To: design team
Subject: kick-off, 4 mL centrifugal ultrafilter, 50 kDa

Protein labs need to concentrate samples of a few millilitres before assays, using centrifuges they already own. We want a single-use centrifugal ultrafilter: a capped tube with a lift-out filter insert. Proteins above 50 kDa stay in the insert and the filtrate collects in the tube. We plan 500,000 a year.

**Use**
- Takes 4 mL in one filling, with at least 8 mm free above it.
- At least 3 cm² of open membrane.
- Stops by itself at 40 to 120 µL when loaded as marked. Never runs dry, whichever way it is turned.
- Concentrate comes out with a gel-loading tip.
- Holds 5 mL of filtrate below the insert.
- Both levels visible, with scales true within 10%.
- Spun shut, without sample bypassing the membrane. The tube must also close with the insert removed.
- Cap off in 1.5 turns or fewer with the insert in. Gloved fingers lift the insert out.

**Centrifuges**
- Swinging buckets at 4,000 × g; fixed-angle rotors of 25° to 45° at 5,000 × g.
- Holes for 15 mL conical tubes: 17.2 to 17.5 mm bore, 24 mm pitch. The seat widens from about 6 mm at the tip to 15.3 mm at 20 mm up.
- Rotor lids allow 125 mm capped length.
- Dry mass 15 g at most.

**Environment**
- 0 to 40 °C, water and buffers, a short rinse in 70% ethanol. No autoclaving. Nothing may leach from adhesives.

**Cost**
- Factory cost of €1.20 or less, bagged.

We are an ordinary lab-plastics firm: toolroom, clean-room moulding, welding, printing, machining and automatic assembly. Outside suppliers cover films, membranes, elastomers, foams, extrusions, stampings, converting and packaging.

The designer's answer:

**What the spin does**

At 5,000 × g everything weighs 5,000 times as much. If 4 mL stands about 56 mm deep, the pressure at the foot is 1,000 × 5,000 × 9.81 × 0.056 = 2.7 MPa. An insert of a little over 5 g plus 4 g of sample pulls down with 0.00928 × 49,050 = 455 N. I take the full rating over the whole length, which is a bound.

The fixed-angle rotor sets a second problem. The liquid surface lies parallel to the rotor's axis, so in a 25° rotor it climbs 12/tan 25° = 26 mm across a 12 mm reservoir. The outer edge of a full sample then reaches the cap. Any air passage has to live with that.

**Where 3 cm² of membrane can go**

A flat disc across the bottom is the simplest filter, but even one filling the whole 17.2 mm hole has only 2.3 cm², and protein would cake on it. The membrane has to stand upright.

One upright window 7.2 mm wide would need to be about 43 mm long for 3 cm². In a slot of about 36 mm² section the last millilitre would wet little more than half of it. Two facing windows of 7.2 × 24.2 mm, with 3 mm corners, give 3.3 cm² together, and 1 mL still wets nearly all of both. I choose two. They lean 1° each, opening upward, so retained matter slides down and the core draws out.

The height divides as follows. The insert's foot stands 51 mm above the tube's tip, which leaves about 5.6 mL below it. The capped unit is 122 mm long, and the insert gets 68.7 mm. A round reservoir, 11.5 to 12.2 mm in bore, sits above the narrow slot. Its floor slopes 33° towards the slot. The 4 mL mark is 57 mm up, more than 10 mm below the lip.

The slot runs 10.4 mm front to back at its top, almost the full reservoir bore, so the reservoir drains well with its front outward. I put the scale on the front and make it the loading mark.

The windows end 4.4 mm above the foot and the slot's floor is at 1.1 mm. The solid-walled pocket between them is about 3.3 mm wide, 9 mm long and 3.3 mm deep. Less its rounded corners it keeps about 97 µL, and a gel-loading tip fits in it.

**Sealing a membrane inside a 4 mm slot**

No tool can seal a membrane to the inside wall of a slot this narrow and deep. Panels fitted from outside would be pushed off by the pressure, and panels wider than their openings can't enter from inside. So I seal each membrane to a flat panel first, then mould the body round two panels. Both panels come from one mould, which helps the cost target, and there is no glue.

The membrane is bought: PES, 50 kDa, on a nonwoven backing, die-cut to 8.2 × 25.2 × 0.2 mm. It lies in a bed, and a heated die lays a bead down as a 0.2 mm lip over its 0.5 mm margin. Behind it, grooves 0.6 mm wide and 0.3 mm deep stand at 2 mm pitch, leaving 1.4 mm lands to carry the membrane. A gutter joins them all round, and two 1 mm drains at the foot let the filtrate out.

Panel and body are both polycarbonate, so they can fuse, and its yield of about 62 MPa is needed. The panel is 2.4 mm thick behind a groove. As a 7.6 mm strip held freely at its edges it sees 0.75 × 2.7 × 7.6²/2.4² = 20 MPa, a third of yield. Its inner tongue is 9.8 mm wide, so the pressure seats it against the body's frame. At the foot a 1.1 mm ledge each side takes 2.7 × 4.9/1.1 = 12 MPa.

The panel's head is cored into four fins. They lie in pockets of the body mould and hold the panel in place.

**Hanging the insert and letting air back**

The insert hangs by a 2.7 mm flange on the tube's rim. The contact ring, 15.1 to 16.9 mm in diameter, has 45 mm², so it bears 455/45 = 10 MPa before the cap's push. Two notches 0.8 mm deep in the flange's edge give fingernails a hold.

Filtrate displaces air, and in a closed tube that air must return to the reservoir. A plain hole through the flange would drown in a 25° rotor whenever it faced outward. Instead a hole just inside the rim contact leads to a groove that runs 140° round the flange's top, under the cap's liner, and crosses the lip at its other end. At flange height a full sample covers only what lies more than about 5 mm outward of the axis. If both ends face outward equally, they are 7.2 × cos 70° = 2.5 mm out, and clear. Turned any other way, one end is higher still.

**Closing at two heights**

The cap must seal on the flange, and on the bare rim 2.7 mm lower. A plug seal would have to fit two different bores. A flat foam liner fits both: 1.5 mm thick, squeezed 0.4 mm, or 27%. The thread is 18.6 mm, two starts at 2 mm pitch, so 5 mm of travel takes 1.25 turns. With the insert out, 0.5 mm of thread is spare once the liner has sealed.

The cap is HDPE, which stretches enough for the liner's retaining bead to strip off the core. Its 22 mm band clears its neighbours at 24 mm pitch.

The tube is clear medical PP, cheaper than polycarbonate. Below the cap it is 17 mm at most, for a 17.2 mm hole. The whole filled unit, 17 g, weighs 834 N in the spin. The smallest ring above most of the seat, 1 mm below the top of the cone, has about 42 mm², so 20 MPa against a yield near 30 at room temperature. At 40 °C PP yields lower, so its strength there isn't shown; if it fails, that ring must be thicker.

**Making and assembling**

At 500,000 a year the tube, cap, panels and body are all injection moulded. That asks for draft, even walls near 1 mm where the load allows, and scale ticks that run out sideways so their tools can draw. The tube's core is long and drafted, its thread is formed by splits and its scale by a slide. The body's axial core shuts on the panels' lips, clear of the membranes. The liner is die-cut from skinned polyethylene foam.

The order is: stake the membranes into the panels; mould the body round two panels; air-test the insert; snap the liner into the cap; drop the insert into the tube; screw on the cap and bag.

**Check against the brief**

- 4 mL with 8 mm free: met, over 10 mm.
- Membrane 3 cm²: met, 3.3 cm².
- Stop at 40 to 120 µL: met in a bucket, about 97 µL. In angled rotors with the scale outward I estimate 45 to 60 µL, to be tested.
- Never dry: to be tested. I estimate 12 µL at the worst turn, with a panel about 15° off outward in a 25° rotor. That is well below the normal range, so the loading mark matters.
- Gel-loading tip: it fits the 3.3 mm pocket, but must reach 68.7 − 1.1 = 67.6 mm below the lip. Check the labs' tips for length.
- Filtrate 5 mL: met, about 5.6 mL.
- Visible levels, scales within 10%: met by worked volumes, which come out within about 5%. Confirm with water.
- No bypass: to be tested on every insert with air. The liner needs its own test, a 25° spin, back outward, with 4 mL of blue dextran solution, whose colour the membrane holds back: only about 0.5 mm of flange parts the lip from the vent's groove. If blue reaches the tube, that land must be wider.
- Closing without the insert: met, with the same 0.4 mm squeeze. That takes 1.9 turns.
- Cap in 1.5 turns: met, 1.25.
- Insert lifted by gloved fingers: to be tested. It hangs loose, with 0.2 mm a side at the rim, but fingers have only a 2.7 mm flange with 1.2 mm high notches to hold.
- Hole, pitch and seat: met, 17 mm tube and 22 mm cap, with a cone from 6.2 mm at the tip to 15.3 mm at 20 mm up.
- Length 125 mm: met, 122 mm.
- Mass 15 g: met, 13 g.
- 5,000 × g: to be tested. I estimate a local peak of 66 MPa at the vent's edge at the full bound, just over yield. A bucket at 4,000 × g brings 0.8 × 66 = 53 MPa, and a 45° rotor at 5,000 × g pulls along the tube with only 0.71 of the bound, 47 MPa, though the insert leans there and may load one side of its flange more. The fused joint needs a burst test, and the tube and the vent's edge a spin at 0 °C, where clear PP grows brittle, and at 40 °C, both in a bucket and at 45°. Work out the one-sided load first; if it brings the vent's edge to yield, the flange must be stiffer there.
- Ethanol: short rinses only, to be tested; polycarbonate should not be spun for long in alcohol.
- No adhesive: met.
- €1.20: not costed, which must be done before release. One panel mould for both sides, a PP tube and a plain foam disc serve it.

Two more points stay open. With a panel outward, the reservoir's floor may hold back up to about 50 µL in a 25° rotor; to drain there it would have to slope more than 90 − 25 = 65°. And flange on rim is a plain joint with a vent beside it, so a loaded unit must be carried upright. Either floor and joint change, or the buyer agrees to these limits, which I have yet to ask.

design.py (build123d, millimetres) builds the pieces and their assembly, and ends with product, the parts list, where each made piece names the folder of its shop programs. Its other words: bodies: what moves as one, the first standing still; joins: how the copies of a body hold; joints: a tree, each at 0 in the pose drawn; after: joints that move first; holds_by: the pair that keeps a setting, or hand, or load; lifts_off: kept on by its weight, or free to be pulled out; stops: copies that meet at the end of a range; order: each copy with the way it comes from, and how far; show: about six seconds of the product at work; stands: false if it is held, hung or bolted down; set: formed after fitting; comes_out: pulls right out; tube: a soft hose that may be pinched shut; yearly: how many are made in a year; spec: the ratings, loads, sizes and flows of such a product.

FILE: design.py
"""4 mL centrifugal ultrafilter, 50 kDa PES: a twin-membrane insert in a capped conical tube."""
from math import cos, radians, sin, tan

from build123d import *


LENGTH = 122
LEAD_IN, CORNER_R, DRAFT = 0.5, 0.5, 2
ON_BASE = (Align.CENTER, Align.CENTER, Align.MIN)

# Cap and liner
CAP_D, CAP_H, BAND_H = 22, 12, 2
SKIRT_D, CROWN_D, CROWN_R = 21.2, 20.9, 1
GRIP_RIBS, GRIP_CIRCLE, GRIP_FOOT_R, GRIP_TOP_R, GRIP_END_R = 68, 21, 0.42, 0.3, 0.25
CAP_TOP, CEILING_R, MOUTH_D, MOUTH_H = 1.2, 0.3, 19.6, 0.5
THREAD_D, PITCH, STARTS = 18.6, 2, 2  # the maker's own neck thread, 0.68 deep
LINER_D, LINER_T, SQUEEZE = 18.1, 1.5, 0.4
RECESS_D, BEAD_D, BEAD_H = 18, 17.3, 0.6  # the liner's recess and the bead that keeps it there
LEAD = PITCH * STARTS
CAP_Z = LENGTH - CAP_H
LINER_Z = LENGTH - CAP_TOP - LINER_T

# Insert body, heights from its foot
FOOT_Z = 51
INSERT_L = LINER_Z + SQUEEZE - FOOT_Z
FLANGE_D, FLANGE_T, FLANGE_R = 16.9, 2.7, 0.3  # passes the crests of the cap's thread
NOTCH_DEPTH, NOTCH_H, NOTCH_DROP = 0.8, 1.2, 1.4  # two finger notches in the flange's edge
BARREL_D, SHOULDER_D, SHOULDER_H, SHOULDER_CHAMFER = 14.5, 13.5, 30.2, 0.6
RESERVOIR_D, LIP_D, LIP_BREAK = 11.5, 12.2, 0.25
FUNNEL_D, FUNNEL_LOW, FUNNEL_TOP = 3.6, 30, 32.6
CHAMBER_DEPTH, CHAMBER_BOW = 13, 2.3  # front to back
SLOT_DEPTH, SLOT_BOW, POCKET_R, FLOOR_T = 10.4, 0.5, 0.8, 1.1
# The vent runs round the back of the flange, under the liner: down to rotors of 23 degrees, one end stays above 4.4 mL of sample
VENT_W, VENT_H, VENT_CIRCLE, VENT_ARC, VENT_TAIL = 0.7, 0.8, 14.4, 140, 2.5

# Window, membrane and panel; their levels count outward from the slot's wall
WALL_X = 1.9
WINDOW_W, WINDOW_L, WINDOW_R = 7.2, 24.2, 3  # 3.3 cm2 in two windows
SILL_H = 4.4
SKIN, MEMBRANE_T, MARGIN = 0.2, 0.2, 0.5  # the panel's lip is melted down over the margin and buries the cut edge
PANEL_BACK, PANEL_TOP, FRAME, LEAN = 3.1, 29.4, 3, 1  # panel and frame bear three times the spin's pressure
PANEL_W, PANEL_L, PANEL_R = 7.6, 26.8, 0.5
TONGUE_W, TONGUE_L, TONGUE_T, TONGUE_R = 9.8, 27.8, 1.2, 1  # the body is moulded round the tongue, and the pressure seats it there
GROOVE_PITCH, GROOVE_W, GROOVE_H, DRAIN_D = 2, 0.6, 0.3, 1
HEAD_D, HEAD_H, SWEEP_H, SWEEP_R = 13.3, 24.2, 20.8, 4.5
FINS, FIN_PITCH, FIN_GAP, FLUTE_ARC, FLUTE_SIDE = 4, 2.1, 1, 56, 0.4
WINDOW_H = SILL_H + WINDOW_L / 2
BED, PANEL_MID = SKIN + MEMBRANE_T, PANEL_TOP - PANEL_L / 2 - WINDOW_H

# Tube: "tube 15", for rotor and rack holes of 17.2 to 17.5
TUBE_D, NECK_Z = 17, 109
RING_D, RING_Z, RING_STEP = 16, 51.5, 0.1
CONE_D, CONE_H, TIP_D, TIP_R = 15.3, 20, 6.2, 1.3
TUBE_WALL, KNEE_Z, FLOOR_D = 1.2, 19, 4.8
GATE_D, DIMPLE_D, DIMPLE_H = 0.9, 2, 0.25
RIM_D, BORE_D, RIM_BREAK = 16.9, 14.9, 0.1
THREAD_SPARE = 0.5  # thread that is left in the cap when it has sealed on the rim, with the insert out
RIM_Z = FOOT_Z + INSERT_L - FLANGE_T
THREAD_LOW = CAP_Z + MOUTH_H
THREAD_TOP = LINER_Z - BEAD_H - FLANGE_T - THREAD_SPARE

# Scales: height, inner end and outer end of each pair of ticks
TICK_W, TICK_DEPTH = 0.3, 0.15
WHOLE, HALF, SHORT = (1.3, 3.9), (0, 2.3), (2.1, 3.9)
TUBE_2_ML, HALF_ML = 24.7, 3.8
TUBE_TICKS = [(TUBE_2_ML + k * HALF_ML, *(HALF if k % 2 else WHOLE)) for k in range(7)]  # 2 to 5 mL
INSERT_TICKS = [(h, *SHORT) for h in (4.4, 7.2, 10, 15.2)]  # 0.1, 0.2, 0.3 and 0.5 mL
INSERT_TICKS += [(h, *WHOLE) for h in (26.8, 39, 48, 57)]  # 1 to 4 mL

RIGHT = Plane((WALL_X, 0, WINDOW_H), (0, 1, 0), (cos(radians(LEAN)), 0, -sin(radians(LEAN)))).location
SIDES = [RIGHT, Rot(0, 0, 180) * RIGHT]


def across(level, height):
    """How far from the insert's axis a level of the window lies at that height."""
    return WALL_X + level / cos(radians(LEAN)) + (height - WINDOW_H) * tan(radians(LEAN))


def corner(sketch, point):
    return sketch.vertices().sort_by_distance(point)[0]


def window(grow=0, mode=Mode.ADD):
    """The window's outline, grown all round."""
    return RectangleRounded(WINDOW_W + 2 * grow, WINDOW_L + 2 * grow, WINDOW_R + grow, mode=mode)


def bowed(x, depth, bow):
    """A section with flats at -x and x, and a bowed front and back."""
    y = depth / 2 - bow
    with BuildSketch(mode=Mode.PRIVATE) as section:
        with BuildLine():
            for way in (1, -1):
                ThreePointArc((-x, way * y), (0, way * depth / 2), (x, way * y))
                Line((way * x, -y), (way * x, y))
        make_face()
    return section.sketch


def ticks(blank, marks):
    """What is engraved from the front of a solid blank. A tick runs out at its outer end, so that it also draws sideways."""
    with BuildPart(mode=Mode.PRIVATE) as skin:
        for height, inner, outer in marks:
            front = max(-point.Y for point, _ in blank.find_intersection_points(Axis((outer, 0, height), (0, 1, 0))))
            with BuildSketch(Plane.XZ.offset(front)):
                with Locations((0, height)), GridLocations(2 * inner + TUBE_D, 0, 2, 1):
                    Rectangle(TUBE_D, TICK_W)
            extrude(amount=TUBE_D)
        add(Pos(0, TICK_DEPTH, 0) * blank, mode=Mode.SUBTRACT)
    return skin.part


def tube_blank():
    tip, neck = (TIP_D / 2, 0), TUBE_D / 2 - RING_STEP
    with BuildPart() as blank:
        with BuildSketch(Plane.XZ) as half:
            Polygon((0, 0), (GATE_D / 2, 0), (GATE_D / 2 + DIMPLE_H, DIMPLE_H), (DIMPLE_D / 2, 0),  # gate mark
                    tip, (CONE_D / 2, CONE_H), (RING_D / 2 - RING_STEP, RING_Z), (RING_D / 2, RING_Z), (TUBE_D / 2, NECK_Z),
                    (neck, NECK_Z), (neck, THREAD_LOW - LEAD_IN), (THREAD_D / 2, THREAD_LOW), (THREAD_D / 2, THREAD_TOP),
                    (RIM_D / 2, THREAD_TOP + LEAD_IN), (RIM_D / 2, RIM_Z), (0, RIM_Z), align=None)
            fillet(corner(half, tip), TIP_R)
        revolve(axis=Axis.Z)
    return blank.part


def tube_room():
    floor = (FLOOR_D / 2, TUBE_WALL)
    with BuildPart() as room:
        with BuildSketch(Plane.XZ) as half:
            Polygon((0, TUBE_WALL), floor, (CONE_D / 2 - TUBE_WALL, KNEE_Z), (RING_D / 2 - TUBE_WALL, RING_Z),
                    (BORE_D / 2, RIM_Z - LEAD_IN), (BORE_D / 2 + RIM_BREAK, RIM_Z), (0, RIM_Z), align=None)
            fillet(corner(half, floor), CORNER_R)
        revolve(axis=Axis.Z)
    return room.part


def make_tube():
    blank, room = tube_blank(), tube_room()
    with BuildPart() as tube:
        add(blank)
        add(ticks(blank, TUBE_TICKS), mode=Mode.SUBTRACT)
        add(room, mode=Mode.SUBTRACT)
    return tube.part


def panel_blank():
    """Lies along y, with the window's middle at the origin and the slot's wall at z = 0."""
    top, axis = Plane.XZ.offset(WINDOW_H - PANEL_TOP), -across(0, HEAD_H)
    crest = axis + HEAD_D / 2
    with BuildPart() as blank:
        with BuildSketch():
            with Locations((0, PANEL_MID)):
                RectangleRounded(PANEL_W, PANEL_L, PANEL_R)
        extrude(amount=HEAD_D / 2, taper=DRAFT)
        # fluted head, which sweeps down into the plate
        with BuildSketch(top):
            with Locations((0, axis)):
                Circle(HEAD_D / 2)
                with PolarLocations(HEAD_D / 2, FINS, 90 - FLUTE_ARC / 2, FLUTE_ARC, endpoint=True):
                    Rectangle(FLUTE_SIDE, FLUTE_SIDE, rotation=45, mode=Mode.SUBTRACT)
        extrude(amount=PANEL_L, mode=Mode.INTERSECT)
        with BuildSketch(Plane.YZ):
            with BuildLine():
                start, end = (SWEEP_H - WINDOW_H, PANEL_BACK), (HEAD_H - WINDOW_H, crest)
                RadiusArc(start, end, -SWEEP_R)
                Polyline(end, (end[0], HEAD_D), (-PANEL_L, HEAD_D), (-PANEL_L, PANEL_BACK), start)
            make_face()
        extrude(amount=PANEL_W, both=True, mode=Mode.SUBTRACT)
        # gaps that leave the head as fins
        with BuildSketch(top):
            with Locations((0, PANEL_BACK)), GridLocations(FIN_PITCH, 0, FINS - 1, 1):
                Trapezoid(FIN_GAP, crest - PANEL_BACK, 90 + DRAFT, align=(Align.CENTER, Align.MIN))
        extrude(amount=PANEL_L, mode=Mode.SUBTRACT)
        # tongue
        with BuildSketch():
            with Locations((0, PANEL_MID)):
                RectangleRounded(TONGUE_W, TONGUE_L, TONGUE_R)
        extrude(amount=TONGUE_T, taper=DRAFT)
    return blank.part


def make_panel():
    blank, gutter = panel_blank(), (3 * GROOVE_PITCH + GROOVE_W - WINDOW_W) / 2
    with BuildPart() as panel:
        add(blank)
        # window in the lip, and the membrane's bed behind it
        with BuildSketch():
            window()
        extrude(amount=SKIN, mode=Mode.SUBTRACT)
        with BuildSketch(Plane.XY.offset(SKIN)):
            window(MARGIN)
        extrude(amount=MEMBRANE_T, mode=Mode.SUBTRACT)
        # filtrate grooves: a gutter all round, and two that run down to the drains
        with BuildSketch(Plane.XY.offset(BED)):
            window(gutter)
            window(gutter - GROOVE_W, Mode.SUBTRACT)
            with GridLocations(GROOVE_PITCH, 0, 2, 1):
                Rectangle(GROOVE_W, WINDOW_L - DRAIN_D)
        extrude(amount=GROOVE_H, mode=Mode.SUBTRACT)
        with Locations((0, (DRAIN_D - WINDOW_L) / 2, BED)), GridLocations(GROOVE_PITCH, 0, 2, 1):
            Cone(DRAIN_D / 2, DRAIN_D / 2 + PANEL_BACK * tan(radians(DRAFT)), PANEL_BACK, align=ON_BASE, mode=Mode.SUBTRACT)
    return panel.part


def make_membrane():
    with BuildPart() as membrane:
        with BuildSketch(Plane.XY.offset(SKIN)):
            window(MARGIN)
        extrude(amount=MEMBRANE_T)
    return membrane.part


def insert_blank():
    top = SHOULDER_H + SHOULDER_CHAMFER
    rise = across(FRAME, 0) * tan(radians(LEAN))
    low, high = across(FRAME, rise), across(FRAME, top)
    shoulder, neck = (SHOULDER_D / 2, SHOULDER_H), INSERT_L - FLANGE_T
    with BuildPart() as blank:
        # chamber: bowed front and back, leaning flats round the panels, draft under the foot
        with BuildSketch():
            add(bowed(high, CHAMBER_DEPTH, CHAMBER_BOW))
        extrude(amount=top)
        with BuildSketch(Plane.XZ):
            Polygon((-low, rise), (0, 0), (low, rise), (high, top), (-high, top), align=None)
        extrude(amount=CHAMBER_DEPTH, both=True, mode=Mode.INTERSECT)
        # reservoir and flange
        with BuildSketch(Plane.XZ) as half:
            Polygon((0, SHOULDER_H), shoulder, (BARREL_D / 2, neck), (FLANGE_D / 2, neck), (FLANGE_D / 2, INSERT_L), (0, INSERT_L), align=None)
            chamfer(corner(half, shoulder), SHOULDER_CHAMFER)
            fillet(corner(half, (BARREL_D / 2, neck)), FLANGE_R)
        revolve(axis=Axis.Z)
        # finger notches
        with BuildSketch(Plane.XZ):
            with Locations((0, INSERT_L - NOTCH_DROP)), GridLocations(FLANGE_D, 0, 2, 1):
                RectangleRounded(2 * NOTCH_DEPTH, NOTCH_H, CORNER_R)
        extrude(amount=FLANGE_D, both=True, mode=Mode.SUBTRACT)
    return blank.part


def insert_room():
    floor, inlet = (RESERVOIR_D / 2, FUNNEL_TOP), 90 - VENT_ARC / 2
    with BuildPart() as room:
        # slot between the panels; its foot is the dead-stop pocket
        with BuildSketch(Plane((0, 0, FUNNEL_TOP), (1, 0, 0), (0, 0, -1))):
            add(bowed(across(0, FUNNEL_TOP), SLOT_DEPTH, SLOT_BOW))
        extrude(amount=FUNNEL_TOP - FLOOR_T, taper=LEAN)
        fillet(room.faces().sort_by(Axis.Z)[0].edges(), POCKET_R)
        # reservoir with its funnel floor and lead-in
        with BuildSketch(Plane.XZ) as half:
            Polygon((0, FUNNEL_LOW), (FUNNEL_D / 2, FUNNEL_LOW), floor, (LIP_D / 2, INSERT_L - LEAD_IN),
                    (LIP_D / 2 + LIP_BREAK, INSERT_L), (0, INSERT_L), align=None)
            fillet(corner(half, floor), CORNER_R)
        revolve(axis=Axis.Z)
        # vent: displaced air rises through the flange at one end of the groove, and crosses the lip at the other
        with BuildSketch(Plane.XY.offset(INSERT_L)):
            with BuildLine():
                groove = CenterArc((0, 0), VENT_CIRCLE / 2, inlet, VENT_ARC)
            SlotArc(groove, VENT_W)
            SlotCenterPoint((groove @ 0) / 2, groove @ 0, VENT_W)
        extrude(amount=-VENT_H)
        with Locations((groove @ 1) + (0, 0, INSERT_L - FLANGE_T)):
            Cylinder(VENT_W / 2, FLANGE_T, align=ON_BASE)
            Cone(VENT_W / 2, VENT_W / 4, VENT_TAIL, rotation=(180, 0, 0), align=ON_BASE)
    return room.part


def make_insert_body():
    blank, room, panel = insert_blank(), insert_room(), panel_blank()
    with BuildPart() as body:
        add(blank)
        add(ticks(blank, INSERT_TICKS), mode=Mode.SUBTRACT)
        add(room, mode=Mode.SUBTRACT)
        with Locations(*SIDES):
            add(panel, mode=Mode.SUBTRACT)
    return body.part


def make_cap():
    crown, ceiling, recess = (CROWN_D / 2, CAP_H), CAP_H - CAP_TOP, LINER_Z - CAP_Z
    with BuildPart() as rib:
        Cone(GRIP_FOOT_R, GRIP_TOP_R, CAP_H - BAND_H - CROWN_R, align=ON_BASE)
        fillet(rib.edges().sort_by(Axis.Z)[-1], GRIP_END_R)
    with BuildPart() as cap:
        with BuildSketch(Plane.XZ) as half:
            Polygon((MOUTH_D / 2, 0), (CAP_D / 2, 0), (CAP_D / 2, BAND_H), (SKIRT_D / 2, BAND_H), crown, (0, CAP_H),
                    (0, ceiling), (RECESS_D / 2, ceiling), (RECESS_D / 2, recess), (BEAD_D / 2, recess - BEAD_H / 2),
                    (THREAD_D / 2, recess - BEAD_H), (THREAD_D / 2, MOUTH_H), align=None)
            fillet(corner(half, crown), CROWN_R)
            fillet(corner(half, (RECESS_D / 2, ceiling)), CEILING_R)
        revolve(axis=Axis.Z)
        with Locations((0, 0, BAND_H)), PolarLocations(GRIP_CIRCLE / 2, GRIP_RIBS):
            add(rib.part, rotation=(0, 0, 180))
    return cap.part


def make_liner():
    with BuildPart() as liner:
        Cylinder(LINER_D / 2, LINER_T, align=ON_BASE)
    return liner.part


THREAD = {"d": THREAD_D, "pitch": PITCH, "starts": STARTS}
NECK_THREAD = {**THREAD, "male": True, "from": [0, 0, THREAD_TOP], "to": [0, 0, THREAD_LOW]}
CAP_THREAD = {**THREAD, "male": False, "from": [0, 0, MOUTH_H], "to": [0, 0, LINER_Z - CAP_Z - BEAD_H]}

if __name__ == "__main__":
    panel, membrane, foot = make_panel(), make_membrane(), Pos(0, 0, FOOT_Z)
    assembly = Compound(children=[
        Location() * make_tube(),  # Tube-1
        foot * make_insert_body(),  # Insert body-1
        *[foot * side * panel for side in SIDES],  # Panel
        *[foot * side * membrane for side in SIDES],  # Membrane
        Pos(0, 0, CAP_Z) * make_cap(),  # Cap-1
        Pos(0, 0, LINER_Z) * make_liner(),  # Liner-1
    ])

# The liner lets go at UNSEATED degrees, and the thread at OPEN.
LIFT, CAP_LIFT, ROTOR_DEPTH = 70, 84, 100
UNSEATED, OPEN, CLEAR = 360 * SQUEEZE / LEAD, 360 * (THREAD_TOP - THREAD_LOW) / LEAD, 360 * CAP_LIFT / LEAD
CAP_GRIP = {"grip": "Cap-1", "at": [CAP_D / 2, 0, CAP_Z + CAP_H / 2], "source": "worked"}
CAP_TURN = {**CAP_GRIP, "joint": "cap", "hold": "Tube-1", "by": [["Cap-1", "Tube-1"], ["Liner-1", "Insert body-1"]]}
INSERT_MOVE = {"joint": "insert.slide", "grip": "Insert body-1", "at": [FLANGE_D / 2, 0, FOOT_Z + INSERT_L],
               "hold": "Tube-1", "by": [["Insert body-1", "Tube-1"]], "source": "worked"}

product = {
    "name": "4 mL centrifugal ultrafilter, 50 kDa PES",
    "yearly": 500000,
    "pieces": {
        "Tube": {"folder": "tube", "material": "PP medical", "finish": "clear", "threads": [NECK_THREAD]},
        "Insert body": {"folder": "insert_body", "material": "PC", "finish": "clear"},
        "Panel": {"folder": "panel", "material": "PC", "finish": "clear", "set": True},
        "Membrane": {"bought": "PES ultrafiltration membrane 50 kDa on nonwoven backing, die-cut 8.2 x 25.2 x 0.2",
                     "material": "PES", "finish": "white plastic", "grams": 0.03},
        "Cap": {"folder": "cap", "material": "HDPE", "finish": "#1648b8 plastic", "threads": [CAP_THREAD]},
        "Liner": {"folder": "liner", "material": "foam", "finish": "white plastic"},  # dense closed-cell PE foam with solid PE skins
    },
    "bodies": {"tube": ["Tube-1"], "insert": ["Insert body-1", "Panel-1", "Panel-2", "Membrane-1", "Membrane-2"], "cap": ["Cap-1", "Liner-1"]},
    "joins": [
        ["Panel-1", "Membrane-1", "stake"], ["Panel-2", "Membrane-2", "stake"],  # by a heated die, which also seals the margin to its bed
        ["Insert body-1", "Panel-1", "overmould"], ["Insert body-1", "Panel-2", "overmould"],  # like on like, fused all round the panel
        ["Liner-1", "Cap-1", "snap"],  # behind the bead
    ],
    "joints": [
        {"name": "cap", "type": "screw", "on": "tube", "moves": "cap", "at": [0, 0, CAP_Z], "axis": [0, 0, 1], "pitch": LEAD,
         "range": [0, CLEAR], "comes_out": True, "holds_by": ["Liner-1", "Insert body-1"]},
        # Uncapped, the insert hangs by its weight, turns freely and lifts right out.
        {"name": "insert", "type": "turn-slide", "on": "tube", "moves": "insert", "at": [0, 0, RIM_Z], "axis": [0, 0, 1],
         "range": [0, LIFT], "comes_out": True, "lifts_off": True, "after": {"cap": CLEAR}},
    ],
    "stops": [{"joint": "insert.slide", "at": 0, "between": ["Insert body-1", "Tube-1"]}],
    "order": [
        {"group": "right panel", "steps": [{"put": ["Panel-1"]}, {"put": ["Membrane-1"], "from": [-1, 0, 0], "travel": 5}]},
        {"group": "left panel", "steps": [{"put": ["Panel-2"]}, {"put": ["Membrane-2"], "from": [1, 0, 0], "travel": 5}]},
        # The body is moulded round the two finished panels.
        {"group": "insert", "steps": [{"put": ["@right panel"]}, {"put": ["@left panel"], "from": [-1, 0, 0], "travel": 10},
                                      {"put": ["Insert body-1"], "from": [0, 0, 1], "travel": 35}]},
        {"group": "cap", "steps": [{"put": ["Cap-1"]}, {"put": ["Liner-1"], "from": [0, 0, -1], "travel": 15}]},
        {"put": ["Tube-1"]},
        {"put": ["@insert"], "from": [0, 0, 1], "travel": LIFT},
        {"put": ["@cap"], "from": [0, 0, 1], "travel": 15},
    ],
    "show": [{"move": {"cap": OPEN}, "seconds": 1}, {"move": {"cap": CLEAR}, "seconds": 0.8}, {"move": {"insert.slide": LIFT}, "seconds": 1.4},
             {"move": {"insert.slide": 0}, "seconds": 1.2}, {"move": {"cap": OPEN}, "seconds": 0.8}, {"move": {"cap": 0}, "seconds": 1}],
    "stands": False,
    "spec": {
        "size": [CAP_D, CAP_D, LENGTH], "grams": 13, "mates": [["Tube-1", "tube 15"]],
        "wetted": ["Insert body-1", "Membrane-1", "Membrane-2", "Panel-1", "Panel-2", "Tube-1", "Liner-1"],
        "meets": ["water", "ethanol"], "range_c": [0, 40], "rcf": 5000,
        # Insert and 4 mL of sample at 5,000 x g. The 27 bar act at the chamber's foot only and fall to 0 at the sample's level
        "loads": [{"on": "Insert body-1", "newtons": 455, "way": [0, 0, -1], "at": [0, 0, FOOT_Z + FUNNEL_LOW]}, {"in": "Insert body-1", "bar": 27}],
        "flows": [{"of": "water", "in": [0, 0, RIM_Z], "out": [0, 0, FOOT_Z + SILL_H]},
                  {"of": "water", "in": [across(BED + GROOVE_H / 2, WINDOW_H), GROOVE_PITCH / 2, FOOT_Z + WINDOW_H], "out": [0, 0, CONE_H]},
                  {"of": "air", "in": [0, 0, CONE_H], "out": [0, 0, RIM_Z]}],
        "acts": [
            {"act": "screw cap open", **CAP_TURN, "from": 0, "to": OPEN, "curve": [[0, 200], [UNSEATED / 2, 100], [UNSEATED, 15], [OPEN, 10]]},
            {"act": "pipette the sample in", "mate": "tip 1000", "hold": "Tube-1", "from": 0, "to": 20,
             "by": ["nothing touches the tip"], "curve": [[0, 0], [20, 0]], "source": "worked"},
            {"act": "screw cap close", **CAP_TURN, "from": OPEN, "to": 0, "curve": [[OPEN, 10], [UNSEATED, 15], [UNSEATED / 2, 190], [0, 400]]},
            # In an angled rotor the scale is the mark: it faces outward, so that the reservoir drains and the pocket stays full.
            {"act": "tube into rotor", **CAP_GRIP, "mate": "tube 15 hole", "from": ROTOR_DEPTH, "to": 0,
             "by": ["weight", "rubbing in the hole"], "curve": [[ROTOR_DEPTH, -0.15], [1, -0.1], [0, 1]]},
            {"act": "tube from hole", **CAP_GRIP, "mate": "tube 15 hole", "from": 0, "to": ROTOR_DEPTH,
             "by": ["weight", "the cone's seat"], "curve": [[0, 1.5], [1, 0.2], [ROTOR_DEPTH, 0.15]]},
            {"act": "pipette the concentrate out", "mate": "gel-loading tip", "hold": "Tube-1", "from": 0, "to": INSERT_L - FLOOR_T,
             "by": ["the pocket's floor"], "curve": [[0, 0], [INSERT_L - SILL_H, 0], [INSERT_L - FLOOR_T, 0.5]], "source": "worked"},
            {"act": "lift insert out", **INSERT_MOVE, "from": 0, "to": LIFT, "curve": [[0, 0.05], [LIFT, 0.05]]},
            {"act": "seat insert", **INSERT_MOVE, "from": LIFT, "to": 0, "curve": [[LIFT, -0.05], [0, -0.05]]},
        ],
    },
}
